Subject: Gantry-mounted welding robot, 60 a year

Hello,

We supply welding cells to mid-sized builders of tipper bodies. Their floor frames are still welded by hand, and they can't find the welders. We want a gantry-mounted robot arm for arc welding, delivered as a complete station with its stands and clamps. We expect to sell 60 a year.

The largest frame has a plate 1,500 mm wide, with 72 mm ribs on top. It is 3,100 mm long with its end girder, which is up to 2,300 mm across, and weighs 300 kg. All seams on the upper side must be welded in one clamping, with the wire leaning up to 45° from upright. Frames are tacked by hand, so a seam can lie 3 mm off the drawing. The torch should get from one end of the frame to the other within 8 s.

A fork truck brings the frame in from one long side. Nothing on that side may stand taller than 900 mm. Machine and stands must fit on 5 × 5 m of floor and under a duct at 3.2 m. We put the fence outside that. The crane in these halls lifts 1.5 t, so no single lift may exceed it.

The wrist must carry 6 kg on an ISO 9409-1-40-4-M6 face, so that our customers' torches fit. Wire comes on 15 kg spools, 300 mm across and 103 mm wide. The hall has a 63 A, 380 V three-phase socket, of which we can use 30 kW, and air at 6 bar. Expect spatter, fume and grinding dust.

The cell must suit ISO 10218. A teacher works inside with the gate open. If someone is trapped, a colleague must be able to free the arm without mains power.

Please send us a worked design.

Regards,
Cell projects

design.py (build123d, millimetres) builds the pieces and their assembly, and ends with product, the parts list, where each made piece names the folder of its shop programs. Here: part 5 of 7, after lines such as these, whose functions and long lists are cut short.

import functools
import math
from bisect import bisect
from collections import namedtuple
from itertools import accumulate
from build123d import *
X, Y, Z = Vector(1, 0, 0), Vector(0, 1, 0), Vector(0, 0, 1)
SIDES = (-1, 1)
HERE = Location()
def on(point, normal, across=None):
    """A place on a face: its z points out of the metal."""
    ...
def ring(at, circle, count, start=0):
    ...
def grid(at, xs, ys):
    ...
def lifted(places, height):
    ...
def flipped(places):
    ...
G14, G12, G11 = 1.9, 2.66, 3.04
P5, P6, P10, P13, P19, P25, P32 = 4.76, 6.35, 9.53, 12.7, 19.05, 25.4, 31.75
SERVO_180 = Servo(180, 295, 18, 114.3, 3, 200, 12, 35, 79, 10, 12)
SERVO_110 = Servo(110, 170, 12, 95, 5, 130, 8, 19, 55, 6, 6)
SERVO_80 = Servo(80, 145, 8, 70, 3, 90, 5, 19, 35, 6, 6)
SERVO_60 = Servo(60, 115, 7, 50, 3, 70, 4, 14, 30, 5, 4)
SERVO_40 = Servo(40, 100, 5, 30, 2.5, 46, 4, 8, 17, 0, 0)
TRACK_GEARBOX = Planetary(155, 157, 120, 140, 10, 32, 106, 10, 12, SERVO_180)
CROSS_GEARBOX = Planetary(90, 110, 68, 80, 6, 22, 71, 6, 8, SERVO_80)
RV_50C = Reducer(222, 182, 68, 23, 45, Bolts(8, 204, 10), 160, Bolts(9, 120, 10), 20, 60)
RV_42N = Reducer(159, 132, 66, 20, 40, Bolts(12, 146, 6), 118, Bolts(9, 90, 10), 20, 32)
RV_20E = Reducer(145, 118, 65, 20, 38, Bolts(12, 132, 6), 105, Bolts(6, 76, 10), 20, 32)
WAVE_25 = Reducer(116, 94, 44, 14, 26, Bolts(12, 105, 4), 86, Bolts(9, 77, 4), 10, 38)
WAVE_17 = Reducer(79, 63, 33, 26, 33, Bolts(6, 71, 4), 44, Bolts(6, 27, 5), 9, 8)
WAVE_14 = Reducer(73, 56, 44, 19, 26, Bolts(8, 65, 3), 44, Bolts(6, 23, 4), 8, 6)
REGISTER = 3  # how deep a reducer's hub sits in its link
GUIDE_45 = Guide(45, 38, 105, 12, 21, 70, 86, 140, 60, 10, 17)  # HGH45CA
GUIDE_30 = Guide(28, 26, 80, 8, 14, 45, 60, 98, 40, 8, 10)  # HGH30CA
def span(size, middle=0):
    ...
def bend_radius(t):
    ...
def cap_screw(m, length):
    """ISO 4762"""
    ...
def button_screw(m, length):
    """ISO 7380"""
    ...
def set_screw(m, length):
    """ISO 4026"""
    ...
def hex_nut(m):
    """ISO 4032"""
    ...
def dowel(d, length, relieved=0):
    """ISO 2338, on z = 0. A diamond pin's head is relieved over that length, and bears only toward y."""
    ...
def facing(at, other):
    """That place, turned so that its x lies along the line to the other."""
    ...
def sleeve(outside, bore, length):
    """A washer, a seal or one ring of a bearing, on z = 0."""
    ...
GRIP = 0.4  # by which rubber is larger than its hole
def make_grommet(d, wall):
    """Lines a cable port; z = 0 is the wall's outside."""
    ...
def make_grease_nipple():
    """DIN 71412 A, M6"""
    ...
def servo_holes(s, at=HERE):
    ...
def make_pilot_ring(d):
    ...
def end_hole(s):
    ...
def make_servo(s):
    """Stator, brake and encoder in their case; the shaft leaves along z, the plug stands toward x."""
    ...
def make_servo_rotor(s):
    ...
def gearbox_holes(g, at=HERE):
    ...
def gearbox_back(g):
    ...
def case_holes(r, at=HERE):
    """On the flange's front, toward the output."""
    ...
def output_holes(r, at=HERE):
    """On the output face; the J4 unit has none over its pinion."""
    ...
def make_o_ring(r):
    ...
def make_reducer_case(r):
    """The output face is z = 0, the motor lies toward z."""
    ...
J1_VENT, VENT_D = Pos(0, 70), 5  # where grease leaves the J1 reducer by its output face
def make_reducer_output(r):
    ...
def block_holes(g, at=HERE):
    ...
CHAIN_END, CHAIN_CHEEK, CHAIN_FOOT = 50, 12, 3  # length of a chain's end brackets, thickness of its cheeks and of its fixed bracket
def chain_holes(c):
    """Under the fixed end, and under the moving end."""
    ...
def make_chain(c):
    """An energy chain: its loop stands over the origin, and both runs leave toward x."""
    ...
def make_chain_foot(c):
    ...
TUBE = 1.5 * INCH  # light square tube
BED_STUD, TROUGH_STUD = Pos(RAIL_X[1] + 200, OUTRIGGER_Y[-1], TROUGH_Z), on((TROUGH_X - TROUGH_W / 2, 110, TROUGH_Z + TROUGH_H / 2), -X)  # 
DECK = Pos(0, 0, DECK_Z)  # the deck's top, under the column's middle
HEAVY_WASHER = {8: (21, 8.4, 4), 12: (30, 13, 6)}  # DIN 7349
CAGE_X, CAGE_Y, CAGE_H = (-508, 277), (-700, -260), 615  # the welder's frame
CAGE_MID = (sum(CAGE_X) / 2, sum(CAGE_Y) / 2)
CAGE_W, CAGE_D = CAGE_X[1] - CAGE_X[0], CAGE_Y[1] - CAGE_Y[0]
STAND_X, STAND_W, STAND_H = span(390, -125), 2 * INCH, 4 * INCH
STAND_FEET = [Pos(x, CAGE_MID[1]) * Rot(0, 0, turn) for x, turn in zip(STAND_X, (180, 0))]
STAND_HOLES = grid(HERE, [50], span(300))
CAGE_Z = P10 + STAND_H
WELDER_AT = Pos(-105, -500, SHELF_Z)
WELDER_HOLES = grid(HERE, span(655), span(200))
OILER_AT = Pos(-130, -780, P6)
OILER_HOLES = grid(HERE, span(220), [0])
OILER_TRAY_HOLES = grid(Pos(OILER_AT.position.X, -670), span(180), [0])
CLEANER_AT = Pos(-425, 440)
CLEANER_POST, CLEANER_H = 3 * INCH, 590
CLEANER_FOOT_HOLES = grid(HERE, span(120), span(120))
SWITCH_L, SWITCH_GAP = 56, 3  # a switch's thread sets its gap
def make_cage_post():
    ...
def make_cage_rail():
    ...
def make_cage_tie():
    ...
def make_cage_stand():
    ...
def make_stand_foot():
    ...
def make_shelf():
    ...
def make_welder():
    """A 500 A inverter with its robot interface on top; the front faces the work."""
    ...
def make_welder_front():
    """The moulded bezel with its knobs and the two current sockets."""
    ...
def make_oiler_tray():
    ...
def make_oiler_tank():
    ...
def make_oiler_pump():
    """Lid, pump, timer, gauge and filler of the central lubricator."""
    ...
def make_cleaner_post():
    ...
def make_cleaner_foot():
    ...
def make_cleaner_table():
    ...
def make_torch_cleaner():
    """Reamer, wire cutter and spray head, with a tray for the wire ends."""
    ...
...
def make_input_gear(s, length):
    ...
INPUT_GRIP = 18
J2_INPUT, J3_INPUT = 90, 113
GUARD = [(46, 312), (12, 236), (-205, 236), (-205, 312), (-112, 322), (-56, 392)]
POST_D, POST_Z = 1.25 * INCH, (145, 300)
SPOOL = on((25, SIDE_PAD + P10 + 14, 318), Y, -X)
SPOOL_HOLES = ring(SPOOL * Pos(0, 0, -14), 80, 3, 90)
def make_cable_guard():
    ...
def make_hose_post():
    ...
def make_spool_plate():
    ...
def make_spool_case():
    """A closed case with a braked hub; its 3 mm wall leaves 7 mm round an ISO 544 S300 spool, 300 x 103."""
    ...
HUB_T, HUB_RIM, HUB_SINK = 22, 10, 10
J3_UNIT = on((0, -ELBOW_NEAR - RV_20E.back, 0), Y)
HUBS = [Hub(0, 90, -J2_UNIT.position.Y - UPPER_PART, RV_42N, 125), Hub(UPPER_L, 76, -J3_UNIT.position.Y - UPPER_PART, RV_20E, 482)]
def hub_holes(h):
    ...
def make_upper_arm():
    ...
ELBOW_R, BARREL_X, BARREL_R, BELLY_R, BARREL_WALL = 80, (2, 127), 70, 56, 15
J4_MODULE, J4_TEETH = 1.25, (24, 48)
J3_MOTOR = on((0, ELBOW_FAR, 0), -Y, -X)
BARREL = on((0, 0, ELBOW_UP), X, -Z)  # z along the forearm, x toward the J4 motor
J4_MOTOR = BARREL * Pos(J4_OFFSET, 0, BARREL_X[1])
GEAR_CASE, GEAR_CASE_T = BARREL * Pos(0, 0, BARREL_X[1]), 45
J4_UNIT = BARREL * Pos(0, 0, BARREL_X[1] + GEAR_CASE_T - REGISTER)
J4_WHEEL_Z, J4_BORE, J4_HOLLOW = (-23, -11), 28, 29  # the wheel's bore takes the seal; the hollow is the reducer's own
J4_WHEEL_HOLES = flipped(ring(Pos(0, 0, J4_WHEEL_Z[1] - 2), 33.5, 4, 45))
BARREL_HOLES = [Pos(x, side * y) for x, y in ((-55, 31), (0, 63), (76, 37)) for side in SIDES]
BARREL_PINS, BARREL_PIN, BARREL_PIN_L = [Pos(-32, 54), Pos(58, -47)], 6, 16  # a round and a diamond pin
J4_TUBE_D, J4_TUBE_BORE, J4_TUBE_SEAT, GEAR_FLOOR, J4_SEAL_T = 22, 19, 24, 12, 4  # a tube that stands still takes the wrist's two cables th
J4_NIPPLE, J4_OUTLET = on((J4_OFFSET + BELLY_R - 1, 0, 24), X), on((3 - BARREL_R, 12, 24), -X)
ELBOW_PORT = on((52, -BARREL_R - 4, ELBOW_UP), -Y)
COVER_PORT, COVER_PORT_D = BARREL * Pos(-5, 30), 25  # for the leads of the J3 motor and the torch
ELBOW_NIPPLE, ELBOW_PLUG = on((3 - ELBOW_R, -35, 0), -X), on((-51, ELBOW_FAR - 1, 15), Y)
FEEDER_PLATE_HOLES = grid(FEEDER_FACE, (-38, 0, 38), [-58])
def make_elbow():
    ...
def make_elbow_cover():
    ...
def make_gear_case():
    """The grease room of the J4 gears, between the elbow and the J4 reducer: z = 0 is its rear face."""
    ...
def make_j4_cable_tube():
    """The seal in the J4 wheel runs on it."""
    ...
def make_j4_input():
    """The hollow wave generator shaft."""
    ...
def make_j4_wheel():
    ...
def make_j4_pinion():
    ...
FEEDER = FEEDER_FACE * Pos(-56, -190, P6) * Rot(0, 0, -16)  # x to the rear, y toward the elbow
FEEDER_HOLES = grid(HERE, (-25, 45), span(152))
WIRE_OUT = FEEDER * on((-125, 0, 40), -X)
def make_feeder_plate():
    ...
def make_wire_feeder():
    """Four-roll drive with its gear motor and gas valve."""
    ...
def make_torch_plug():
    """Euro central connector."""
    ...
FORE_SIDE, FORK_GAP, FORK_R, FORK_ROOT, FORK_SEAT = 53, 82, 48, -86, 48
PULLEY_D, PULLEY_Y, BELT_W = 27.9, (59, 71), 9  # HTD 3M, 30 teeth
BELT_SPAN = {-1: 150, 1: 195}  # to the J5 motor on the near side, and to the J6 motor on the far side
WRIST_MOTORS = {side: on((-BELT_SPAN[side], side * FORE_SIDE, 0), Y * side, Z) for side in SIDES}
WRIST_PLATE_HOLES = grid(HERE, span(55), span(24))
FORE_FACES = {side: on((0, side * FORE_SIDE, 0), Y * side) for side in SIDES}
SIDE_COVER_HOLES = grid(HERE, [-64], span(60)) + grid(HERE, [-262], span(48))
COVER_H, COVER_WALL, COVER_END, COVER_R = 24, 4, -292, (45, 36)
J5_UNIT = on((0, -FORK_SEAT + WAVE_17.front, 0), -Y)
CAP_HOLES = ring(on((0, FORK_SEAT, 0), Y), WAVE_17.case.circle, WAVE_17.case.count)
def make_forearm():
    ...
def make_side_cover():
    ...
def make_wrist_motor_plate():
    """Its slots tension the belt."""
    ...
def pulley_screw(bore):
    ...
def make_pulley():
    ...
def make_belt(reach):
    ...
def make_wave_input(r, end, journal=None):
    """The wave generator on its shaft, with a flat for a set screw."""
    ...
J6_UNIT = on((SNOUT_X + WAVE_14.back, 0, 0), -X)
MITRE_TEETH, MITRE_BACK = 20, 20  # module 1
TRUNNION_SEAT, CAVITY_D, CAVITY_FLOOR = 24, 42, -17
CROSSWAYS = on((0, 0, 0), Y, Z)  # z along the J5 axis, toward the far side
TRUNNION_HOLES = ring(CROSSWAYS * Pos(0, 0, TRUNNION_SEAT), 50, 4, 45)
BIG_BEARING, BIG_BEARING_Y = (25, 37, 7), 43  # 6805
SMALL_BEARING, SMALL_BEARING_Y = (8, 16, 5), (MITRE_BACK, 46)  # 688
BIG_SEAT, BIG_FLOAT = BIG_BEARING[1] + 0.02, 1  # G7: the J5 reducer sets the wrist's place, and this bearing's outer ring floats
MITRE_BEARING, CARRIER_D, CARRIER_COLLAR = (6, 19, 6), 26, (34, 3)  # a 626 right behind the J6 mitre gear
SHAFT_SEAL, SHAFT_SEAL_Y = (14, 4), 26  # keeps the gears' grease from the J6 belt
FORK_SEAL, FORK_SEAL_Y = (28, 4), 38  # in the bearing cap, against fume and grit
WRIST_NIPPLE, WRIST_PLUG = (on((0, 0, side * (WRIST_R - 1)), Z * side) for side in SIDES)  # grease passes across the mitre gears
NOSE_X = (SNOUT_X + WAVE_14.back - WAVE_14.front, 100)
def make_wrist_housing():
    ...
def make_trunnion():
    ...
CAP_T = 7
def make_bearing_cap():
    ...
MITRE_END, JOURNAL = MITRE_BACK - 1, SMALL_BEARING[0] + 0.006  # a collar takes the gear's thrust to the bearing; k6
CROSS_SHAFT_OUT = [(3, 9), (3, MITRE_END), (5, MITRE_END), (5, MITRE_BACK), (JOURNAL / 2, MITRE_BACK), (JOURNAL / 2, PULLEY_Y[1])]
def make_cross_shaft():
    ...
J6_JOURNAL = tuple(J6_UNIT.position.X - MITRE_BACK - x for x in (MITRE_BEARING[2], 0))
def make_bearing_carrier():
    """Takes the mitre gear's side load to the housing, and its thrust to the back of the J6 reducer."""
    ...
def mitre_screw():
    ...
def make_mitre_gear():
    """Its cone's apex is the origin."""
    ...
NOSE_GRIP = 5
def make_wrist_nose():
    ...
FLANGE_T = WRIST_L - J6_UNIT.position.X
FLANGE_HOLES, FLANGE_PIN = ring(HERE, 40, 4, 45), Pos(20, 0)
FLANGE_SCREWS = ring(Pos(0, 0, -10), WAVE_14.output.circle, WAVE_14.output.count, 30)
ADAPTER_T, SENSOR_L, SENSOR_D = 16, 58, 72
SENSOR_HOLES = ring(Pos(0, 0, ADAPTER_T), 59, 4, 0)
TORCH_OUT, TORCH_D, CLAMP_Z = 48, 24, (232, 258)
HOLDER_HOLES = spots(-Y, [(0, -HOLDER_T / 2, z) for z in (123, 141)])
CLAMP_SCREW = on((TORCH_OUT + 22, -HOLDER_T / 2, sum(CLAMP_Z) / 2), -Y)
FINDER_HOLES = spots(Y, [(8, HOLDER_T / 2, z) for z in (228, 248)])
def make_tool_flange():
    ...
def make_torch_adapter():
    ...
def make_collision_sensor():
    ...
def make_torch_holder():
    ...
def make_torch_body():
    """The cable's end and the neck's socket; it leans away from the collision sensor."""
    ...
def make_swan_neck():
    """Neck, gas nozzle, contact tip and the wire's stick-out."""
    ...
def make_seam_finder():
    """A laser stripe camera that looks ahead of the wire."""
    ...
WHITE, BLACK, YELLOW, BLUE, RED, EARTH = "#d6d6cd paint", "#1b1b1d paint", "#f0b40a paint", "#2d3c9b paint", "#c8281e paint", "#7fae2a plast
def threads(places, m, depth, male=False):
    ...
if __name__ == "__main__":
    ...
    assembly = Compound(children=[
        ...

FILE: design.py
        SLIDE * CROSS_DRIVE * Pos(0, 0, CROSS_GEARBOX.reach + 1) * sleeve(30, 9, 3),  # Cross pinion washer-1
        SLIDE * CROSS_DRIVE * Pos(0, 0, CROSS_GEARBOX.reach + 4) * cap_screw(8, 20),  # Cross pinion screw, thread lock-1
        SLIDE * CROSS_DRIVE * gearbox_back(CROSS_GEARBOX) * make_servo(SERVO_80),  # Cross motor-1
        SLIDE * CROSS_DRIVE * gearbox_back(CROSS_GEARBOX) * make_servo_rotor(SERVO_80),  # Cross rotor-1
        *[SLIDE * at * cap_screw(5, 16) for at in flipped(servo_holes(SERVO_80, CROSS_DRIVE * gearbox_back(CROSS_GEARBOX) * Pos(0, 0, -SERVO_80.plate)))],  # Cross motor screw
        *[SLIDE * at * sleeve(*HEAVY_WASHER[8]) for at in flipped([CROSS_DRIVE * at for at in CROSS_PLATE_HOLES])],  # Cross plate washer
        *[SLIDE * at * cap_screw(8, 30) for at in lifted(flipped([CROSS_DRIVE * at for at in CROSS_PLATE_HOLES]), HEAVY_WASHER[8][2])],  # Cross plate screw
        *[SLIDE * CROSS_DRIVE * at * dowel(8, 24) for at in CROSS_PLATE_PINS],  # Cross plate pin
        SLIDE * ROOF_PORT * make_grommet(SLIDE_PORT_D[0], P10),  # Roof grommet-1
        SLIDE * CHEEK_PORT * Pos(0, 0, SLIDE_W / 2) * make_grommet(SLIDE_PORT_D[1], P13),  # Cheek grommet-1
        SLIDE * make_slide_cover(),  # Slide cover-1
        *[SLIDE * on((side * (SLIDE_W / 2 + G14), y, z), X * side) * button_screw(5, 12) for side in SIDES for y, z in COVER_HOLES],  # Slide cover screw, thread lock
        CROSS_CHAIN_AT * make_chain(CROSS_CHAIN),  # Boom chain-1
        CROSS_CHAIN_AT * make_chain_foot(CROSS_CHAIN),  # Boom chain foot-1
        *[at * button_screw(6, 16) for at in lifted([CROSS_CHAIN_AT * at for at in chain_holes(CROSS_CHAIN)[0]], CHAIN_FOOT)],  # Boom chain screw, thread lock
        *[at * cap_screw(6, 12) for at in lifted([CROSS_CHAIN_AT * at for at in chain_holes(CROSS_CHAIN)[1]], 5)],  # Boom chain head screw, thread lock
        BASE * make_base(),  # Base-1
        BASE * make_j1_cable_tube(),  # J1 cable tube-1
        BASE * BASE_STOP * Pos(0, 0, -BASE_STOP_DEEP) * dowel(STOP_PIN, STOP_PIN_L),  # J1 stop pin-1
        BASE * BASE_STOP * sleeve(STOP_SLEEVE[0], STOP_PIN - GRIP, STOP_SLEEVE[1]),  # J1 stop buffer-1
        BASE * J1_UNIT * Rot(180, 0, 0) * make_pilot_ring(GUARD_COLLAR[0]),  # J1 collar O-ring-1
        BASE * J1_UNIT * J1_VENT * Rot(180, 0, 0) * make_pilot_ring(VENT_RING),  # J1 vent O-ring-1
        BASE * J1_OUTLET * button_screw(8, 8),  # Vent plug-1
        TURRET * make_turret(),  # Turret-1
        *[TURRET * at * make_grommet(HOSE_D + 6, 9) for at in [HOSE_PORT, HOSE_PORT * Pos(0, 0, -PEDESTAL_W) * Rot(180, 0, 0)]],  # Turret grommet
        *[TURRET * at * make_grease_nipple() for at in TURRET_NIPPLES],  # Grease nipple
        TURRET * J2_OUTLET * button_screw(6, 6),  # Grease plug-1
        TURRET * Pos(0, 0, TUBE_SEAL_Z) * sleeve(TUBE_SEAL[0], J1_TUBE_D, TUBE_SEAL[1]),  # J1 tube seal-1
        TURRET * Pos(0, 0, GEAR_BEARING_Z) * sleeve(GEAR_BEARING[1], 66.04, GEAR_BEARING[2]),  # J1 gear bearing outer-1
        TURRET * Pos(0, 0, GEAR_BEARING_Z) * sleeve(66, GEAR_BEARING[0], GEAR_BEARING[2]),  # J1 gear bearing inner-1
        TURRET * J1_UNIT * make_reducer_case(RV_50C),  # J1 reducer case-1
        BASE * J1_UNIT * make_reducer_output(RV_50C),  # J1 reducer hub-1
        TURRET * J1_UNIT * make_centre_gear(),  # J1 centre gear-1
        TURRET * J1_UNIT * make_o_ring(RV_50C),  # J1 O-ring-1
        *[TURRET * at * cap_screw(10, 40) for at in case_holes(RV_50C, J1_UNIT)],  # J1 case screw
        *[BASE * at * cap_screw(10, 35) for at in lifted(output_holes(RV_50C, J1_UNIT), DECK_T - REGISTER - 2)],  # J1 hub screw
        BASE * HARNESS_CLAMP * make_harness_clamp(),  # Harness clamp-1
        BASE * Pos(0, 0, DRUM_H - DECK_T) * make_harness_guide(),  # Harness guide-1
        TURRET * J1_MOTOR * make_pilot_ring(SERVO_110.pilot),  # Motor O-ring 95-1
        TURRET * J1_MOTOR * make_servo(SERVO_110),  # J1 motor-1
        TURRET * J1_MOTOR * make_servo_rotor(SERVO_110),  # J1 rotor-1
        TURRET * J1_MOTOR * make_j1_pinion(),  # J1 pinion-1
        TURRET * J1_MOTOR * Pos(0, 0, SERVO_110.reach + 1) * sleeve(26, 6.6, 2.5),  # J1 pinion washer-1
        TURRET * J1_MOTOR * Pos(0, 0, SERVO_110.reach + 3.5) * cap_screw(6, 16),  # J1 pinion screw, thread lock-1
        *[TURRET * at * cap_screw(8, 25) for at in flipped(servo_holes(SERVO_110, J1_MOTOR * Pos(0, 0, -SERVO_110.plate)))],  # J1 motor screw
        TURRET * J2_UNIT * make_reducer_case(RV_42N),  # J2 reducer case-1
        UPPER * Pos(-SHOULDER_OUT, 0, -SHOULDER_UP) * J2_UNIT * make_reducer_output(RV_42N),  # J2 reducer output-1
        TURRET * J2_UNIT * make_o_ring(RV_42N),  # J2 O-ring-1
        *[TURRET * at * cap_screw(6, 30) for at in case_holes(RV_42N, J2_UNIT)],  # J2 case screw
        UPPER * make_upper_arm(),  # Upper arm-1
        *[UPPER * at * cap_screw(10, 30) for at in lifted(hub_holes(HUBS[0]), -HUB_SINK)],  # J2 hub screw
        TURRET * J2_MOTOR * make_pilot_ring(SERVO_110.pilot),  # Motor O-ring 95-2
        TURRET * J2_MOTOR * make_servo(SERVO_110),  # J2 motor-1
        TURRET * J2_MOTOR * make_servo_rotor(SERVO_110),  # J2 rotor-1
        TURRET * J2_MOTOR * make_input_gear(SERVO_110, J2_INPUT),  # J2 input gear-1
        TURRET * J2_MOTOR * Pos(0, 0, SERVO_110.reach + INPUT_GRIP) * cap_screw(6, 30),  # J2 input screw, thread lock-1
        *[TURRET * at * cap_screw(8, 22) for at in flipped(servo_holes(SERVO_110, J2_MOTOR * Pos(0, 0, -SERVO_110.plate)))],  # J2 motor screw
        ELBOW * make_elbow(),  # Elbow-1
        ELBOW * ELBOW_PORT * make_grommet(HOSE_D + 2, 12),  # Elbow grommet-1
        ELBOW * ELBOW_NIPPLE * make_grease_nipple(),  # Grease nipple-3
        ELBOW * ELBOW_PLUG * button_screw(6, 6),  # Grease plug-2
        ELBOW * J3_UNIT * make_reducer_case(RV_20E),  # J3 reducer case-1
        UPPER * Pos(0, 0, UPPER_L) * J3_UNIT * make_reducer_output(RV_20E),  # J3 reducer output-1
        ELBOW * J3_UNIT * make_o_ring(RV_20E),  # J3 O-ring-1
        *[ELBOW * at * cap_screw(6, 30) for at in case_holes(RV_20E, J3_UNIT)],  # J3 case screw
        *[UPPER * at * cap_screw(10, 30) for at in lifted(hub_holes(HUBS[1]), -HUB_SINK)],  # J3 hub screw
        ELBOW * J3_MOTOR * make_pilot_ring(SERVO_80.pilot),  # Motor O-ring 70-1
        ELBOW * J3_MOTOR * make_servo(SERVO_80),  # J3 motor-1
        ELBOW * J3_MOTOR * make_servo_rotor(SERVO_80),  # J3 rotor-1
        ELBOW * J3_MOTOR * make_input_gear(SERVO_80, J3_INPUT),  # J3 input gear-1
        ELBOW * J3_MOTOR * Pos(0, 0, SERVO_80.reach + INPUT_GRIP) * cap_screw(6, 30),  # J3 input screw, thread lock-1
        *[ELBOW * at * cap_screw(5, 18) for at in flipped(servo_holes(SERVO_80, J3_MOTOR * Pos(0, 0, -SERVO_80.plate)))],  # J3 motor screw
        FORE * make_forearm(),  # Forearm-1
        WRIST * make_wrist_housing(),  # Wrist housing-1
        WRIST * WRIST_NIPPLE * make_grease_nipple(),  # Grease nipple-4
        WRIST * WRIST_PLUG * button_screw(6, 6),  # Grease plug-3
        FORE * J5_UNIT * make_reducer_case(WAVE_17),  # J5 reducer case-1
        WRIST * J5_UNIT * make_reducer_output(WAVE_17),  # J5 reducer output-1
        FORE * J5_UNIT * make_wave_input(WAVE_17, PULLEY_Y[1] + J5_UNIT.position.Y),  # J5 wave generator-1
        *[FORE * at * cap_screw(4, 14) for at in flipped(lifted(case_holes(WAVE_17, J5_UNIT), WAVE_17.front - WAVE_17.back))],  # J5 case screw
        *[WRIST * at * cap_screw(5, 12) for at in lifted(output_holes(WAVE_17, J5_UNIT), CAVITY_FLOOR - J5_UNIT.position.Y)],  # J5 hub screw
        WRIST * J6_UNIT * make_reducer_case(WAVE_14),  # J6 reducer case-1
        TOOL * Pos(0, 0, -FLANGE_T) * Rot(180, 0, 0) * make_reducer_output(WAVE_14),  # J6 reducer output-1
        WRIST * J6_UNIT * make_wave_input(WAVE_14, J6_UNIT.position.X - CROSS_SHAFT_OUT[0][1], J6_JOURNAL),  # J6 wave generator-1
        WRIST * on((0, 0, 0), X) * make_bearing_carrier(),  # Bearing carrier-1
        WRIST * on((MITRE_BACK, 0, 0), X) * sleeve(MITRE_BEARING[1], 10.24, MITRE_BEARING[2]),  # Mitre bearing outer-1
        WRIST * on((MITRE_BACK, 0, 0), X) * sleeve(10.2, MITRE_BEARING[0], MITRE_BEARING[2]),  # Mitre bearing inner-1
        WRIST * on((MITRE_END, 0, 0), X) * sleeve(9, 6.1, MITRE_BACK - MITRE_END),  # Mitre shim-1
        WRIST * on((0, 0, 0), X) * make_mitre_gear(),  # Mitre gear-1
        WRIST * on((0, 0, 0), X) * mitre_screw() * set_screw(3, 5),  # Mitre set screw, thread lock-1
        WRIST * on((0, 0, 0), X) * make_wrist_nose(),  # Wrist nose-1
        *[WRIST * at * cap_screw(3, 18) for at in ring(on((NOSE_X[0] + NOSE_GRIP, 0, 0), X), WAVE_14.case.circle, WAVE_14.case.count)],  # J6 case screw
        TOOL * make_tool_flange(),  # Tool flange-1
        *[TOOL * at * cap_screw(4, 12) for at in FLANGE_SCREWS],  # Tool flange screw
        WRIST * CROSSWAYS * make_trunnion(),  # Trunnion-1
        WRIST * CROSSWAYS * Pos(0, 0, SHAFT_SEAL_Y) * sleeve(SHAFT_SEAL[0], JOURNAL, SHAFT_SEAL[1]),  # Cross shaft seal-1
        WRIST * CROSSWAYS * Pos(0, 0, SMALL_BEARING_Y[0]) * sleeve(SMALL_BEARING[1], 10.6, SMALL_BEARING[2]),  # Cross shaft bearing outer-1
        WRIST * CROSSWAYS * Pos(0, 0, SMALL_BEARING_Y[0]) * sleeve(10.56, SMALL_BEARING[0], SMALL_BEARING[2]),  # Cross shaft bearing inner-1
        WRIST * CROSSWAYS * Pos(0, 0, SMALL_BEARING_Y[1]) * sleeve(SMALL_BEARING[1], 10.6, SMALL_BEARING[2]),  # Cross shaft bearing outer-2
        WRIST * CROSSWAYS * Pos(0, 0, SMALL_BEARING_Y[1]) * sleeve(10.56, SMALL_BEARING[0], SMALL_BEARING[2]),  # Cross shaft bearing inner-2
        WRIST * CROSSWAYS * Rot(0, 0, 180 / MITRE_TEETH) * make_cross_shaft(),  # Cross shaft-1
        WRIST * CROSSWAYS * Rot(0, 0, 180 / MITRE_TEETH) * make_mitre_gear(),  # Mitre gear-2
        WRIST * CROSSWAYS * Rot(0, 0, 180 / MITRE_TEETH) * mitre_screw() * set_screw(3, 5),  # Mitre set screw, thread lock-2
        *[WRIST * at * cap_screw(3, 10) for at in lifted(TRUNNION_HOLES, 5)],  # Trunnion screw
        FORE * CROSSWAYS * make_bearing_cap(),  # Bearing cap-1
        FORE * CROSSWAYS * Pos(0, 0, BIG_BEARING_Y) * sleeve(BIG_BEARING[1], 28.84, BIG_BEARING[2]),  # J5 bearing outer-1
        FORE * CROSSWAYS * Pos(0, 0, BIG_BEARING_Y) * sleeve(28.8, BIG_BEARING[0], BIG_BEARING[2]),  # J5 bearing inner-1
        FORE * CROSSWAYS * Pos(0, 0, FORK_SEAL_Y) * sleeve(BIG_SEAT, *FORK_SEAL),  # J5 seal-1
        *[FORE * at * cap_screw(4, 14) for at in lifted(CAP_HOLES, CAP_T)],  # Bearing cap screw
        FORE * on((0, -PULLEY_Y[0], 0), -Y) * make_pulley(),  # Pulley-1

        FORE * on((0, -PULLEY_Y[0], 0), -Y) * pulley_screw(8) * set_screw(4, 6),  # Pulley set screw, thread lock-1
        WRIST * CROSSWAYS * Rot(0, 0, 180 / MITRE_TEETH) * Pos(0, 0, PULLEY_Y[0]) * make_pulley(),  # Pulley-2
        WRIST * CROSSWAYS * Rot(0, 0, 180 / MITRE_TEETH) * Pos(0, 0, PULLEY_Y[0]) * pulley_screw(8) * set_screw(4, 6),  # Pulley set screw, thread lock-2
        FORE * WRIST_MOTORS[-1] * make_wrist_motor_plate(),  # Wrist motor plate-1
        FORE * WRIST_MOTORS[-1] * make_servo(SERVO_40),  # J5 motor-1
        FORE * WRIST_MOTORS[-1] * make_servo_rotor(SERVO_40),  # J5 rotor-1
        *[FORE * at * cap_screw(4, 10) for at in flipped(servo_holes(SERVO_40, WRIST_MOTORS[-1] * Pos(0, 0, -SERVO_40.plate)))],  # J5 motor screw
        FORE * WRIST_MOTORS[-1] * Pos(0, 0, PULLEY_Y[0] - FORE_SIDE) * make_pulley(),  # Pulley-3
        FORE * WRIST_MOTORS[-1] * Pos(0, 0, PULLEY_Y[0] - FORE_SIDE) * pulley_screw(8) * set_screw(4, 6),  # Pulley set screw, thread lock-3
        *[FORE * WRIST_MOTORS[-1] * Pos(0, 0, P5) * at * cap_screw(4, 12) for at in WRIST_PLATE_HOLES],  # Wrist plate screw, thread lock
        FORE * FORE_FACES[-1] * Pos(0, 0, sum(PULLEY_Y) / 2 - FORE_SIDE) * make_belt(BELT_SPAN[-1]),  # J5 belt-1
        FORE * WRIST_MOTORS[1] * make_wrist_motor_plate(),  # Wrist motor plate-2
        FORE * WRIST_MOTORS[1] * make_servo(SERVO_40),  # J6 motor-1
        FORE * WRIST_MOTORS[1] * make_servo_rotor(SERVO_40),  # J6 rotor-1
        *[FORE * at * cap_screw(4, 10) for at in flipped(servo_holes(SERVO_40, WRIST_MOTORS[1] * Pos(0, 0, -SERVO_40.plate)))],  # J6 motor screw
        FORE * WRIST_MOTORS[1] * Pos(0, 0, PULLEY_Y[0] - FORE_SIDE) * make_pulley(),  # Pulley-4
        FORE * WRIST_MOTORS[1] * Pos(0, 0, PULLEY_Y[0] - FORE_SIDE) * pulley_screw(8) * set_screw(4, 6),  # Pulley set screw, thread lock-4
        *[FORE * WRIST_MOTORS[1] * Pos(0, 0, P5) * at * cap_screw(4, 12) for at in WRIST_PLATE_HOLES],  # Wrist plate screw, thread lock
        FORE * FORE_FACES[1] * Pos(0, 0, sum(PULLEY_Y) / 2 - FORE_SIDE) * make_belt(BELT_SPAN[1]),  # J6 belt-1
        FORE * on((J4_UNIT.position.X - FORE_L, 0, 0), X) * make_reducer_case(WAVE_25),  # J4 reducer ring-1
        ELBOW * J4_UNIT * make_reducer_output(WAVE_25),  # J4 reducer hub-1
        ELBOW * J4_UNIT * Rot(0, 0, 180 / J4_TEETH[1]) * make_j4_input(),  # J4 wave generator-1
        *[FORE * at * cap_screw(4, 20) for at in case_holes(WAVE_25, on((J4_UNIT.position.X - FORE_L, 0, 0), X))],  # J4 ring screw
        ELBOW * J4_UNIT * Rot(0, 0, 180 / J4_TEETH[1]) * make_j4_wheel(),  # J4 wheel-1
        *[ELBOW * J4_UNIT * Rot(0, 0, 180 / J4_TEETH[1]) * at * cap_screw(3, 16) for at in lifted(J4_WHEEL_HOLES, 10)],  # J4 wheel screw
        ELBOW * J4_UNIT * Pos(0, 0, J4_WHEEL_Z[0]) * sleeve(J4_BORE, J4_TUBE_D, J4_SEAL_T),  # J4 tube seal-1
        ELBOW * GEAR_CASE * make_gear_case(),  # Gear case-1
        *[ELBOW * at * cap_screw(4, 45) for at in lifted(output_holes(WAVE_25, J4_UNIT), GEAR_CASE_T - REGISTER - 5)],  # J4 hub screw
        ELBOW * GEAR_CASE * make_j4_cable_tube(),  # J4 cable tube-1
        ELBOW * GEAR_CASE * J4_NIPPLE * make_grease_nipple(),  # Grease nipple-5
        ELBOW * GEAR_CASE * J4_OUTLET * button_screw(6, 6),  # Grease plug-4
        ELBOW * GEAR_CASE * BARREL_PINS[0] * Pos(0, 0, -BARREL_PIN_L / 2) * dowel(BARREL_PIN, BARREL_PIN_L),  # Gear case pin-1
        ELBOW * GEAR_CASE * facing(*BARREL_PINS[::-1]) * Pos(0, 0, -BARREL_PIN_L / 2) * dowel(BARREL_PIN, BARREL_PIN_L, BARREL_PIN_L / 2),  # Gear case diamond pin-1
        ELBOW * J4_MOTOR * make_pilot_ring(SERVO_60.pilot),  # Motor O-ring 50-1
        ELBOW * J4_MOTOR * make_servo(SERVO_60),  # J4 motor-1
        ELBOW * J4_MOTOR * make_servo_rotor(SERVO_60),  # J4 rotor-1
        ELBOW * J4_MOTOR * make_j4_pinion(),  # J4 pinion-1
        ELBOW * J4_MOTOR * Pos(0, 0, SERVO_60.reach + 1) * sleeve(20, 4.5, 1.5),  # J4 pinion washer-1
        ELBOW * J4_MOTOR * Pos(0, 0, SERVO_60.reach + 2.5) * cap_screw(4, 10),  # J4 pinion screw, thread lock-1
        *[ELBOW * at * cap_screw(4, 14) for at in flipped(servo_holes(SERVO_60, J4_MOTOR * Pos(0, 0, -SERVO_60.plate)))],  # J4 motor screw
        *[ELBOW * BARREL * Pos(0, 0, BARREL_X[1] + GEAR_CASE_T - 10) * at * cap_screw(5, 45) for at in BARREL_HOLES],  # Gear case screw
        *[FORE * at * make_side_cover() for at in list(FORE_FACES.values())],  # Side cover
        *[FORE * face * Pos(0, 0, COVER_H - 5) * at * cap_screw(4, 25) for face in FORE_FACES.values() for at in SIDE_COVER_HOLES],  # Side cover screw
        ELBOW * make_elbow_cover(),  # Elbow cover-1
        *[ELBOW * at * button_screw(5, 12) for at in flipped([BARREL * Pos(0, 0, BARREL_X[0] - G11) * at for at in BARREL_HOLES[:4]])],  # Elbow cover screw, thread lock
        ELBOW * COVER_PORT * Pos(0, 0, BARREL_X[0] - G11) * Rot(180, 0, 0) * make_grommet(COVER_PORT_D, G11),  # Cover grommet-1
        BASE * make_plug_plate(),  # Plug plate-1
        BASE * BASE_STUD * make_earth_stud(),  # Earth stud-2
        BASE * BASE_PLUGS[0] * make_plug(25, BASE_PLUG_L),  # Base plug-1
        *[BASE * at * make_plug(32, BASE_PLUG_L) for at in BASE_PLUGS[1:]],  # Base motor plug
        *[BASE * BATTERY_BOARD_AT * at * make_standoff() for at in BATTERY_BOARD_HOLES],  # Standoff
        BASE * BATTERY_BOARD_AT * Pos(0, 0, STANDOFF) * make_battery_board(),  # Battery board-1
        *[BASE * BATTERY_BOARD_AT * Pos(0, 0, STANDOFF + BOARD_T) * at * button_screw(3, 6) for at in BATTERY_BOARD_HOLES],  # Board screw
        *[BASE * at * cap_screw(5, 12) for at in lifted(PLUG_FACE_HOLES, P5)],  # Plug plate screw, thread lock
        *[BASE * at * cap_screw(16, 45) for at in FOOT_HOLES],  # Foot bolt
        BASE * FOOT_PINS[0] * Pos(0, 0, -24) * dowel(FOOT_PIN, 40),  # Foot pin-1
        BASE * facing(*FOOT_PINS[::-1]) * Pos(0, 0, -24) * dowel(FOOT_PIN, 40, 16),  # Foot diamond pin-1
        TURRET * make_cable_guard(),  # Cable guard-1
        TURRET * Pos(GUARD[2][0] - bend_radius(P5) + POST_D / 2, -SIDE_PAD + 45) * make_hose_post(),  # Hose post-1
        *[TURRET * GUARD_FACE * Pos(0, 0, P5) * at * cap_screw(8, 16) for at in SIDE_PAD_HOLES],  # Guard screw, thread lock
        TURRET * make_spool_plate(),  # Spool plate-1
        *[TURRET * SPOOL_FACE * Pos(0, 0, P10) * at * cap_screw(8, 20) for at in SIDE_PAD_HOLES],  # Spool plate screw
        TURRET * SPOOL * make_spool_case(),  # Spool case-1
        *[TURRET * at * cap_screw(8, 30) for at in lifted(SPOOL_HOLES, 20)],  # Spool screw
        ELBOW * make_feeder_plate(),  # Feeder plate-1
        *[ELBOW * at * cap_screw(6, 16) for at in lifted(FEEDER_PLATE_HOLES, P6)],  # Feeder plate screw
        ELBOW * FEEDER * make_wire_feeder(),  # Wire feeder-1
        *[ELBOW * FEEDER * Pos(0, 0, 4) * at * cap_screw(6, 16) for at in FEEDER_HOLES],  # Feeder screw, thread lock
        *[ELBOW * at * hex_nut(6) for at in flipped([FEEDER * Pos(0, 0, -P6) * at for at in FEEDER_HOLES])],  # Feeder nut
        ELBOW * WIRE_OUT * make_torch_plug(),  # Torch plug-1
        TOOL * FLANGE_PIN * Pos(0, 0, -6) * sleeve(6, 0, 12),  # Flange pin-1
        TOOL * make_torch_adapter(),  # Torch adapter-1
        *[TOOL * at * cap_screw(6, 16) for at in lifted(FLANGE_HOLES, ADAPTER_T - 7)],  # Adapter screw
        TOOL * make_collision_sensor(),  # Collision sensor-1
        *[TOOL * at * cap_screw(5, 30) for at in lifted(SENSOR_HOLES, 20)],  # Sensor screw
        TOOL * make_torch_holder(),  # Torch holder-1
        *[TOOL * at * cap_screw(6, 30) for at in lifted(HOLDER_HOLES, -6)],  # Holder screw
        TOOL * Pos(TORCH_OUT, 0) * make_torch_body(),  # Torch body-1
        TOOL * Pos(TORCH_OUT, 0) * make_swan_neck(),  # Swan neck-1
        TOOL * CLAMP_SCREW * Pos(0, 0, -6) * cap_screw(6, 30),  # Clamp screw-1
        TOOL * make_seam_finder(),  # Seam finder-1
        *[TOOL * at * cap_screw(5, 14) for at in lifted(FINDER_HOLES, 5)],  # Finder screw, thread lock
        *[DECK * at * make_stand_foot() for at in STAND_FEET],  # Stand foot
        *[DECK * on((x, CAGE_MID[1], P10 + STAND_H / 2), Y) * make_cage_stand() for x in STAND_X],  # Cage stand
        *[DECK * on((CAGE_MID[0], y, CAGE_Z + TUBE / 2), X) * make_cage_rail() for y in span(CAGE_D - TUBE, CAGE_MID[1])],  # Cage rail
        *[DECK * at * make_cage_post() for at in grid(Pos(*CAGE_MID, CAGE_Z + CAGE_H / 2), span(CAGE_W - TUBE), span(CAGE_D - TUBE))],  # Cage post
        *[DECK * on((x, CAGE_MID[1], CAGE_Z + z), Y) * make_cage_tie() for x in span(CAGE_W - TUBE, CAGE_MID[0]) for z in span(CAGE_H - TUBE, CAGE_H / 2)],  # Cage tie
        DECK * Pos(0, 0, CAGE_Z) * make_shelf(),  # Shelf-1
        *[DECK * on((CAGE_MID[0], y, CAGE_Z + CAGE_H - TUBE / 2), X) * make_cage_rail() for y in span(CAGE_D - TUBE, CAGE_MID[1])],  # Cage rail
        *[DECK * foot * Pos(0, 0, P10) * at * cap_screw(10, 30) for foot in STAND_FEET for at in STAND_HOLES],  # Cage screw, thread lock
        DECK * WELDER_AT * make_welder(),  # Welder-1
        DECK * WELDER_AT * make_welder_front(),  # Welder front-1
        *[DECK * WELDER_AT * Pos(0, 0, 5) * at * cap_screw(6, 12) for at in WELDER_HOLES],  # Welder screw, thread lock
        DECK * make_oiler_tray(),  # Oiler tray-1
        *[DECK * at * cap_screw(8, 20) for at in lifted(OILER_TRAY_HOLES, P6)],  # Oiler tray screw, thread lock
        DECK * OILER_AT * make_oiler_tank(),  # Oiler tank-1
        DECK * OILER_AT * make_oiler_pump(),  # Oiler pump-1
        *[DECK * OILER_AT * Pos(0, 0, 5) * at * cap_screw(6, 12) for at in OILER_HOLES],  # Oiler screw, nylon patch
        DECK * CLEANER_AT * make_cleaner_foot(),  # Cleaner foot-1
        DECK * CLEANER_AT * Pos(0, 0, P10 + CLEANER_H / 2) * make_cleaner_post(),  # Cleaner post-1
        DECK * CLEANER_AT * Pos(0, 0, P10 + CLEANER_H) * make_cleaner_table(),  # Cleaner table-1
        *[DECK * CLEANER_AT * Pos(0, 0, P10) * at * cap_screw(10, 30) for at in CLEANER_FOOT_HOLES],  # Cleaner stand screw, thread lock
        DECK * CLEANER_AT * Pos(0, 0, 2 * P10 + CLEANER_H) * make_torch_cleaner(),  # Torch cleaner-1
        *[DECK * CLEANER_AT * Pos(0, 0, 2 * P10 + CLEANER_H + 8) * at * cap_screw(8, 16) for at in CLEANER_FOOT_HOLES],  # Cleaner screw
        CAB * make_cabinet_floor(),  # Cabinet floor-1
        CAB * make_cabinet_shell(),  # Cabinet shell-1
        *[CAB * at * make_panel_rail() for at in grid(PANEL * Pos(0, 0, -P5), [0], span(PANEL_H - 40))],  # Panel rail
        CAB * make_button_strip(),  # Button strip-1
        *[CAB * DOORWAY * Rot(0, 0, turn) * make_door_stop() for turn in (0, 180)],  # Door stop
        *[CAB * DOORWAY * Rot(0, 0, turn) * make_door_lip() for turn in (0, 180)],  # Door lip
        *[CAB * at * make_earth_stud() for at in EARTH_STUDS],  # Earth stud
        CAB * make_cabinet_roof(),  # Cabinet roof-1
        *[CAB * at * cap_screw(8, 14) for at in lifted(CAB_HOLES, P5)],  # Cabinet screw, thread lock
        *[CAB * at * make_plug(25, PLUG_L) for at in SIGNAL_PLUGS],  # Plug
        *[CAB * at * make_plug(32, PLUG_L) for at in MOTOR_PLUGS],  # Motor plug
        *[CAB * at * make_gland() for at in GLANDS],  # Cable gland
        CAB * PANEL * make_mounting_panel(),  # Mounting panel-1
        *[CAB * PANEL * at * make_device(BIG_DRIVE) for at in BIG_DRIVES],  # Large servo drive
        *[CAB * PANEL * at * make_device(SMALL_DRIVE) for at in SMALL_DRIVES],  # Small servo drive
        CAB * PANEL * CONTROLLER_AT * make_device(CONTROLLER),  # Motion controller-1
        CAB * PANEL * SUPPLY_AT * make_device(SUPPLY),  # Power supply-1
        *[CAB * PANEL * at * make_device(CONTACTOR) for at in CONTACTORS],  # Contactor
        *[CAB * PANEL * at * make_device(SAFETY_RELAY) for at in SAFETY_RELAYS],  # Safety relay
        CAB * PANEL * BREAKERS[0] * make_device(BREAKER),  # Welder breaker-1
        CAB * PANEL * BREAKERS[1] * make_device(BREAKER),  # Drive breaker-1
        CAB * PANEL * BREAKERS[2] * make_device(BREAKER),  # Supply breaker-1
        CAB * PANEL * EARTH_BAR_AT * make_device(EARTH_BAR),  # Earth bar-1
        *[CAB * PANEL * Pos(0, 0, 2) * at * button_screw(4, 8) for at in DEVICE_HOLES],  # Device screw, nylon patch
        *[CAB * PANEL * BRAKE_BOARD_AT * at * make_standoff() for at in BRAKE_BOARD_HOLES],  # Standoff
        CAB * PANEL * BRAKE_BOARD_AT * Pos(0, 0, STANDOFF) * make_brake_board(),  # Brake board-1
        *[CAB * PANEL * BRAKE_BOARD_AT * Pos(0, 0, STANDOFF + BOARD_T) * at * button_screw(3, 6) for at in BRAKE_BOARD_HOLES],  # Board screw
        *[CAB * PANEL * GANTRY_BATTERY_AT * at * make_standoff() for at in BATTERY_BOARD_HOLES],  # Standoff
        CAB * PANEL * GANTRY_BATTERY_AT * Pos(0, 0, STANDOFF) * make_battery_board(),  # Battery board-2
        *[CAB * PANEL * GANTRY_BATTERY_AT * Pos(0, 0, STANDOFF + BOARD_T) * at * button_screw(3, 6) for at in BATTERY_BOARD_HOLES],  # Board screw
        *[CAB * PANEL * at * button_screw(6, 12) for at in PANEL_HOLES],  # Panel screw, thread lock
        CAB * FAN * make_fan(),  # Cabinet fan-1
        CAB * RELEASE_STATION * make_release_station(),  # Brake release station-1
        CAB * RELEASE_BATTERY * make_release_battery(),  # Release battery-1
        *[CAB * place * at * button_screw(4, 10) for place, holes in ((RELEASE_STATION, RELEASE_HOLES), (RELEASE_BATTERY, RELEASE_BATTERY_HOLES)) for at in flipped(lifted(holes, -G14))],  # Release station screw, nylon patch
        *[CAB * at * button_screw(4, 10) for at in flipped([FAN * Pos(0, 0, -G14) * at for at in FAN_HOLES])],  # Fan screw, nylon patch
        CAB * FILTER * make_exhaust_filter(),  # Exhaust filter-1
        *[CAB * at * button_screw(4, 10) for at in flipped([FILTER * Pos(0, 0, -G14) * at for at in FILTER_HOLES])],  # Fan screw, nylon patch
        CAB * ISOLATOR * make_isolator(),  # Isolator-1
        CAB * ISOLATOR * make_isolator_body(),  # Isolator body-1
        CAB * STOP_BUTTON * make_stop_button(),  # Stop button-1
        CAB * STOP_BUTTON * sleeve(60, 28.2, 1),  # Stop button collar-1
        CAB * START_BUTTON * make_push_button(),  # Start button-1
        *[CAB * at * make_push_button() for at in LAMPS],  # Lamp
        *[CAB * at * make_panel_nut() for at in lifted([STOP_BUTTON, START_BUTTON, *LAMPS], -G14)],  # Panel nut
        CAB * make_cabinet_door(),  # Cabinet door-1
        CAB * DOOR_STUD * make_earth_stud(),  # Earth stud-5
        CAB * DOORWAY * make_door_gasket(),  # Door gasket-1
        CAB * RATING_PLATE * make_rating_plate(),  # Rating plate-1
        CAB * HANDLE * make_door_handle(),  # Door handle-1
        CAB * HANDLE * make_door_lever(),  # Door lever-1
        CAB * HANDLE * Pos(0, 0, -G14) * make_panel_nut(),  # Panel nut-9
        CAB * HANDLE * make_door_cam(),  # Door cam-1
        CAB * HANDLE * on((0, 0, CAM_Z - 3), -Z) * button_screw(6, 8),  # Door cam screw, thread lock-1
        CAB * PENDANT * make_pendant_hook(),  # Pendant hook-1
        *[CAB * at * button_screw(4, 8) for at in lifted(HOOK_HOLES, G12)],  # Hook screw, thread lock
        *[CAB * at * hex_nut(4) for at in flipped(lifted(HOOK_HOLES, -G14))],  # Hook nut
        *[CAB * at * make_hinge_leaf() for at in HINGES],  # Hinge leaf
        *[CAB * at * make_door_leaf() for at in HINGES],  # Door leaf
        CAB * PENDANT * make_pendant(),  # Pendant-1
        MAINS_PLUG * make_mains_plug(),  # Mains plug-1
        *[at * make_hose_coupling() for at in [GAS_COUPLING, AIR_COUPLING, CLAMP_COUPLING]],  # Hose plug
        GATE_STATION * make_gate_station(),  # Gate station-1
        GATE_STATION * MODE_SWITCH * make_mode_switch(),  # Mode switch-1
        GATE_STATION * CYCLE_START * make_push_button(),  # Cycle start button-1
        GATE_SWITCH * make_gate_switch(),  # Gate switch-1
        BED_STUD * make_earth_stud(),  # Earth stud-6
        TROUGH_STUD * make_earth_stud(),  # Earth stud-7
    ])

    product = {
        "name": "Cantilever gantry welding robot",
        "yearly": 60,
        "pieces": {
            "Foot plate": {"folder": "foot_plate", "material": "mild steel S235", "finish": BLACK},
            "Levelling nut": {"bought": "ISO4032 M16", "finish": "zinc steel"},
            "Levelling screw": {"bought": "ISO4017 M16x50", "finish": "zinc steel"},
            "Bed beam": {"folder": "bed_beam", "material": "mild steel S235", "finish": BLACK},
            "Cross member": {"folder": "cross_member", "material": "mild steel S235", "finish": BLACK},
            "Outrigger": {"folder": "outrigger", "material": "mild steel S235", "finish": BLACK},
            "Rail pad": {"folder": "rail_pad", "material": "mild steel S235", "finish": BLACK},
            "Rack pad": {"folder": "rack_pad", "material": "mild steel S235", "finish": BLACK},
            "Rear rack pad": {"folder": "rear_rack_pad", "material": "mild steel S235", "finish": BLACK},
            "Tread bearer": {"folder": "tread_bearer", "material": "mild steel S235", "finish": BLACK},
            "Tread rib": {"folder": "tread_rib", "material": "mild steel S235", "finish": BLACK},
            "Beam end": {"folder": "beam_end", "material": "mild steel S235", "finish": BLACK},
            "Track stop": {"folder": "track_stop", "material": "mild steel S235", "finish": BLACK},
            "Track stop screw": {"bought": "ISO4762 M16x45", "finish": "blackened steel"},
            "Limit flag": {"folder": "limit_flag", "material": "mild steel S235", "finish": BLACK},
            "Track rail": {"bought": "profile rail guide size 45, HGH45CA", "finish": "steel", "material": "bearing steel 100Cr6", "grams": 41600},
            "Track block": {"bought": "profile rail guide size 45, HGH45CA", "finish": "steel", "material": "bearing steel 100Cr6", "grams": 2730, "threads": threads(block_holes(GUIDE_45), 10, GUIDE_45.deep)},
            "Track rail screw": {"bought": "ISO4762 M12x40", "finish": "blackened steel"},
            "Track rack": {"bought": "rack and pinion set, module 3, 20 teeth, hardened and ground", "finish": "steel", "material": "steel C45", "grams": 11200},
            "Track rack screw": {"bought": "ISO4762 M8x35", "finish": "blackened steel"},
            "Tread plate": {"folder": "tread_plate", "material": "steel DC01", "finish": BLACK},
            "Tread screw, thread lock": {"bought": "ISO7380 M6x10", "finish": "blackened steel"},
            "Track buffer": {"bought": "polyurethane buffer 80 x 88, M12 stud", "finish": RED, "material": "rubber", "grams": 420, "threads": threads([HERE], 12, 18, male=True)},
            "Chain trough": {"folder": "chain_trough", "material": "steel DC01", "finish": BLACK},
            "Trough screw, thread lock": {"bought": "ISO7380 M6x10", "finish": "blackened steel"},
            "Stand post": {"folder": "stand_post", "material": "mild steel S235", "finish": BLACK},
            "Stand girder": {"folder": "stand_girder", "material": "mild steel S235", "finish": BLACK},
            "Stand cap": {"folder": "stand_cap", "material": "mild steel S235", "finish": BLACK},
            "Clamp valve": {"bought": "5/2 push-pull hand valve G1/4, 6 bar", "finish": "aluminium", "material": "aluminium 6061-T6", "grams": 280},
            "Valve screw": {"bought": "ISO7380 M4x8", "finish": "steel"},
            "Work": {"bought": "customer's tacked floor frame, 1500 x 3100", "finish": "#6d6558 paint", "material": "mild steel S235", "prop": True},
            "Clamp body": {"bought": "pneumatic toggle power clamp 63, self-locking, with its arm", "finish": "#d9d3bf paint", "material": "aluminium 6061-T6", "grams": 4500},
            "Clamp arm": {"bought": "pneumatic toggle power clamp 63, self-locking, with its arm", "finish": BLACK, "material": "steel C45", "grams": 2500},
            "Clamp foot screw": {"bought": "ISO4762 M10x25", "finish": "blackened steel"},
            "Return clamp": {"bought": "switchable pot magnet as welding return clamp, 600 A", "finish": "zinc steel", "material": "mild steel S235", "grams": 1100},
            "Deck": {"folder": "deck", "material": "mild steel S235", "finish": BLACK},
            "Chain arm": {"folder": "chain_arm", "material": "mild steel S235", "finish": WHITE},
            "Track chain plate": {"folder": "track_chain_plate", "material": "mild steel S235", "finish": WHITE},
            "Deck screw": {"bought": "ISO4762 M10x40", "finish": "blackened steel"},
            "Line clip": {"bought": "screw-on cable tie saddle 24 x 14 for M4", "finish": "white plastic", "material": "PA6-GF30"},
            "Line clip screw, nylon patch": {"bought": "ISO7380 M4x12", "finish": "steel"},
            "Limit switch": {"bought": "inductive limit switch M18, 5 mm range, 24 V, with lock nut", "finish": "steel", "material": "brass C360", "grams": 90, "threads": threads([HERE], 18, SWITCH_L, male=True)},
            "Track motor plate": {"folder": "track_motor_plate", "material": "mild steel S235", "finish": "zinc steel"},
            "Track gearbox": {"bought": "planetary gearbox size 155, 15:1, long 32 mm shaft", "finish": BLACK, "material": "alloy steel 42CrMo4", "grams": 12000, "threads": threads(gearbox_holes(TRACK_GEARBOX), 10, 20) + threads(flipped(servo_holes(SERVO_180, gearbox_back(TRACK_GEARBOX))), 12, 24)},
            "Track gearbox output": {"bought": "planetary gearbox size 155, 15:1, long 32 mm shaft", "finish": "steel", "material": "alloy steel 42CrMo4", "grams": 4500, "threads": threads(end_hole(TRACK_GEARBOX), 12, 30)},
            "Track gearbox input": {"bought": "planetary gearbox size 155, 15:1, long 32 mm shaft", "finish": "steel", "material": "alloy steel 42CrMo4", "grams": 900},
            "Track gearbox screw": {"bought": "ISO4762 M10x30", "finish": "blackened steel"},
            "Track guard ring": {"folder": "track_guard_ring", "material": "mild steel S235", "finish": "zinc steel"},
            "Track guard tube": {"folder": "track_guard_tube", "material": "mild steel S235", "finish": "zinc steel"},
            "Track guard floor": {"folder": "track_guard_floor", "material": "mild steel S235", "finish": "zinc steel"},
            "Track pinion": {"bought": "rack and pinion set, module 3, 20 teeth, hardened and ground", "finish": "steel", "material": "case-hardening steel 16MnCr5"},
            "Track pinion washer": {"bought": "shaft end washer 42 x 8 for M12", "finish": "blackened steel", "material": "steel C45"},
            "Track pinion screw, thread lock": {"bought": "ISO4762 M12x30", "finish": "blackened steel"},
            "Track motor": {"bought": "AC servo motor 3 kW 9.55 N m 3000 rpm, 180 flange, 24 V brake 15 N m, absolute encoder", "finish": BLACK, "material": "aluminium 6061-T6", "grams": 17000},
            "Track rotor": {"bought": "AC servo motor 3 kW 9.55 N m 3000 rpm, 180 flange, 24 V brake 15 N m, absolute encoder", "finish": "steel", "material": "steel C45", "grams": 5000, "threads": threads(end_hole(SERVO_180), 12, 30)},
            "Track motor screw": {"bought": "ISO4762 M12x35", "finish": "blackened steel"},
            "Track plate washer": {"bought": "heavy washer DIN 7349 for M12, 13 x 30 x 6, hardened", "finish": "blackened steel", "material": "steel C45"},
            "Track plate screw": {"bought": "ISO4762 M12x40", "finish": "blackened steel"},
            "Track plate pin": {"bought": "ISO2338 10x35"},
            "Track chain": {"bought": "energy chain 64 x 230, R226, with separators, end brackets and strain relief combs", "finish": "black plastic", "material": "PA6-GF30", "grams": 9500},
            "Track chain foot": {"bought": "energy chain 64 x 230, R226, with separators, end brackets and strain relief combs", "finish": "zinc steel", "material": "steel DC01"},
            "Track chain screw, thread lock": {"bought": "ISO7380 M6x12", "finish": "blackened steel"},
            "Track chain nut": {"bought": "ISO4032 M6", "finish": "zinc steel"},
            "Track chain head screw, thread lock": {"bought": "ISO4762 M6x12", "finish": "blackened steel"},
            "Column foot": {"folder": "column_foot", "material": "mild steel S235", "finish": WHITE},
            "Column face": {"folder": "column_face", "material": "mild steel S235", "finish": WHITE},
            "Column boom wall": {"folder": "column_boom_wall", "material": "mild steel S235", "finish": WHITE},
            "Column cabinet wall": {"folder": "column_cabinet_wall", "material": "mild steel S235", "finish": WHITE},
            "Column diaphragm": {"folder": "column_diaphragm", "material": "mild steel S235", "finish": WHITE},
            "Column cap": {"folder": "column_cap", "material": "mild steel S235", "finish": WHITE},
            "Boom seat": {"folder": "boom_seat", "material": "mild steel S235", "finish": WHITE},
            "Column rib": {"folder": "column_rib", "material": "mild steel S235", "finish": WHITE},
            "Column heel": {"folder": "column_heel", "material": "mild steel S235", "finish": WHITE},
            "Perch beam": {"folder": "perch_beam", "material": "mild steel S235", "finish": WHITE},
            "Perch leg": {"folder": "perch_leg", "material": "mild steel S235", "finish": WHITE},
            "Perch plate": {"folder": "perch_plate", "material": "mild steel S235", "finish": WHITE},
            "Earth stud": {"bought": "earthing weld stud M6 with ring lug and lock nut", "finish": "zinc steel", "material": "mild steel S235"},
            "Column bolt": {"bought": "ISO4762 M20x55", "finish": "blackened steel"},
            "Frame pin": {"bought": "ISO2338 16x50"},
            "Inlet grommet": {"bought": "rubber cable grommet for a 140 mm hole", "finish": "black rubber", "material": "rubber EPDM"},
            "Hose grommet": {"bought": "rubber cable grommet for a 110 mm hole", "finish": "black rubber", "material": "rubber EPDM"},

            "Duct liner": {"bought": "rubber wall sleeve for a 140 mm hole", "finish": "black rubber", "material": "rubber EPDM"},
            "Boom back": {"folder": "boom_back", "material": "mild steel S235", "finish": WHITE},
            "Boom bottom": {"folder": "boom_bottom", "material": "mild steel S235", "finish": WHITE},
            "Boom top": {"folder": "boom_top", "material": "mild steel S235", "finish": WHITE},
            "Boom diaphragm": {"folder": "boom_diaphragm", "material": "mild steel S235", "finish": WHITE},
            "Boom front": {"folder": "boom_front", "material": "mild steel S235", "finish": WHITE},
            "Boom cap": {"folder": "boom_cap", "material": "mild steel S235", "finish": WHITE},
            "Boom flange": {"folder": "boom_flange", "material": "mild steel S235", "finish": WHITE},
            "Boom top gusset": {"folder": "boom_top_gusset", "material": "mild steel S235", "finish": WHITE},
            "Boom knee": {"folder": "boom_knee", "material": "mild steel S235", "finish": WHITE},
            "Lower pad": {"folder": "lower_pad", "material": "mild steel S235", "finish": WHITE},
            "Upper pad": {"folder": "upper_pad", "material": "mild steel S235", "finish": WHITE},
            "Chain tray": {"folder": "chain_tray", "material": "steel DC01", "finish": BLACK},
            "Boom bolt": {"bought": "ISO4762 M20x55", "finish": "blackened steel"},
            "Riser edging": {"bought": "rubber edge protection profile for 10 mm plate, 750 long", "finish": "black rubber", "material": "rubber EPDM"},
            "Cross rail": {"bought": "profile rail guide size 30, HGH30CA", "finish": "steel", "material": "bearing steel 100Cr6", "grams": 7500},
            "Cross block": {"bought": "profile rail guide size 30, HGH30CA", "finish": "steel", "material": "bearing steel 100Cr6", "grams": 880, "threads": threads(block_holes(GUIDE_30), 8, GUIDE_30.deep)},
            "Cross rail screw": {"bought": "ISO4762 M8x25", "finish": "blackened steel"},
            "Cross rack": {"bought": "rack and pinion set, module 2, 25 teeth, hardened and ground", "finish": "steel", "material": "steel C45", "grams": 6000},
            "Cross rack screw": {"bought": "ISO4762 M6x30", "finish": "blackened steel"},
            "Cam strip": {"folder": "cam_strip", "material": "mild steel S235", "finish": "zinc steel"},
            "Cam screw": {"bought": "ISO7380 M6x16", "finish": "blackened steel"},
            "Cam dog": {"folder": "cam_dog", "material": "mild steel S235", "finish": "blackened steel"},
            "Dog screw, thread lock": {"bought": "ISO4762 M4x12", "finish": "blackened steel"},
            "Buffer foot": {"folder": "buffer_foot", "material": "mild steel S235", "finish": BLACK},
            "Buffer lug": {"folder": "buffer_lug", "material": "mild steel S235", "finish": BLACK},
            "Bracket screw": {"bought": "ISO4762 M8x20", "finish": "blackened steel"},
            "Tip lug": {"folder": "tip_lug", "material": "mild steel S235", "finish": BLACK},
            "Tip lug screw": {"bought": "ISO4762 M8x30", "finish": "blackened steel"},
            "Cross buffer": {"bought": "polyurethane buffer 66 x 73, M10 stud", "finish": RED, "material": "rubber", "grams": 250, "threads": threads([HERE], 10, CROSS_STUD, male=True)},
            "Buffer nut": {"bought": "ISO4032 M10", "finish": "zinc steel"},
            "Slide floor": {"folder": "slide_floor", "material": "mild steel S235", "finish": WHITE},
            "Slide back": {"folder": "slide_back", "material": "mild steel S235", "finish": WHITE},
            "Slide cheek": {"folder": "slide_cheek", "material": "mild steel S235", "finish": WHITE},
            "Slide roof": {"folder": "slide_roof", "material": "mild steel S235", "finish": WHITE},
            "Chain mast": {"folder": "chain_mast", "material": "mild steel S235", "finish": BLACK},
            "Cross chain plate": {"folder": "cross_chain_plate", "material": "mild steel S235", "finish": BLACK},
            "Slide screw": {"bought": "ISO4762 M8x25", "finish": "blackened steel"},
            "Oil distributor": {"bought": "oil metering distributor, four outlets", "finish": "brass", "material": "brass C360", "grams": 250},
            "Distributor screw, thread lock": {"bought": "ISO7380 M4x8", "finish": "steel"},
            "Cross motor plate": {"folder": "cross_motor_plate", "material": "mild steel S235", "finish": "zinc steel"},
            "Cross gearbox": {"bought": "planetary gearbox size 90, 30:1, long shaft", "finish": BLACK, "material": "alloy steel 42CrMo4", "grams": 2600, "threads": threads(gearbox_holes(CROSS_GEARBOX), 6, 12) + threads(flipped(servo_holes(SERVO_80, gearbox_back(CROSS_GEARBOX))), 5, 10)},
            "Cross gearbox output": {"bought": "planetary gearbox size 90, 30:1, long shaft", "finish": "steel", "material": "alloy steel 42CrMo4", "grams": 1100, "threads": threads(end_hole(CROSS_GEARBOX), 8, 20)},
            "Cross gearbox input": {"bought": "planetary gearbox size 90, 30:1, long shaft", "finish": "steel", "material": "alloy steel 42CrMo4", "grams": 250},
            "Cross gearbox screw": {"bought": "ISO4762 M6x25", "finish": "blackened steel"},
            "Cross guard ring": {"folder": "cross_guard_ring", "material": "mild steel S235", "finish": "zinc steel"},
            "Cross guard tube": {"folder": "cross_guard_tube", "material": "mild steel S235", "finish": "zinc steel"},
            "Cross pinion": {"bought": "rack and pinion set, module 2, 25 teeth, hardened and ground", "finish": "steel", "material": "case-hardening steel 16MnCr5"},
            "Cross pinion washer": {"bought": "shaft end washer 30 x 3 for M8", "finish": "blackened steel", "material": "steel C45"},
            "Cross pinion screw, thread lock": {"bought": "ISO4762 M8x20", "finish": "blackened steel"},
            "Cross motor": {"bought": "AC servo motor 750 W 2.39 N m 3000 rpm (4500 at most), 80 flange, shaft seal, 24 V brake 3.2 N m, absolute encoder", "finish": BLACK, "material": "aluminium 6061-T6", "grams": 2500},
            "Cross rotor": {"bought": "AC servo motor 750 W 2.39 N m 3000 rpm (4500 at most), 80 flange, shaft seal, 24 V brake 3.2 N m, absolute encoder", "finish": "steel", "material": "steel C45", "grams": 600, "threads": threads(end_hole(SERVO_80), 6, 15)},
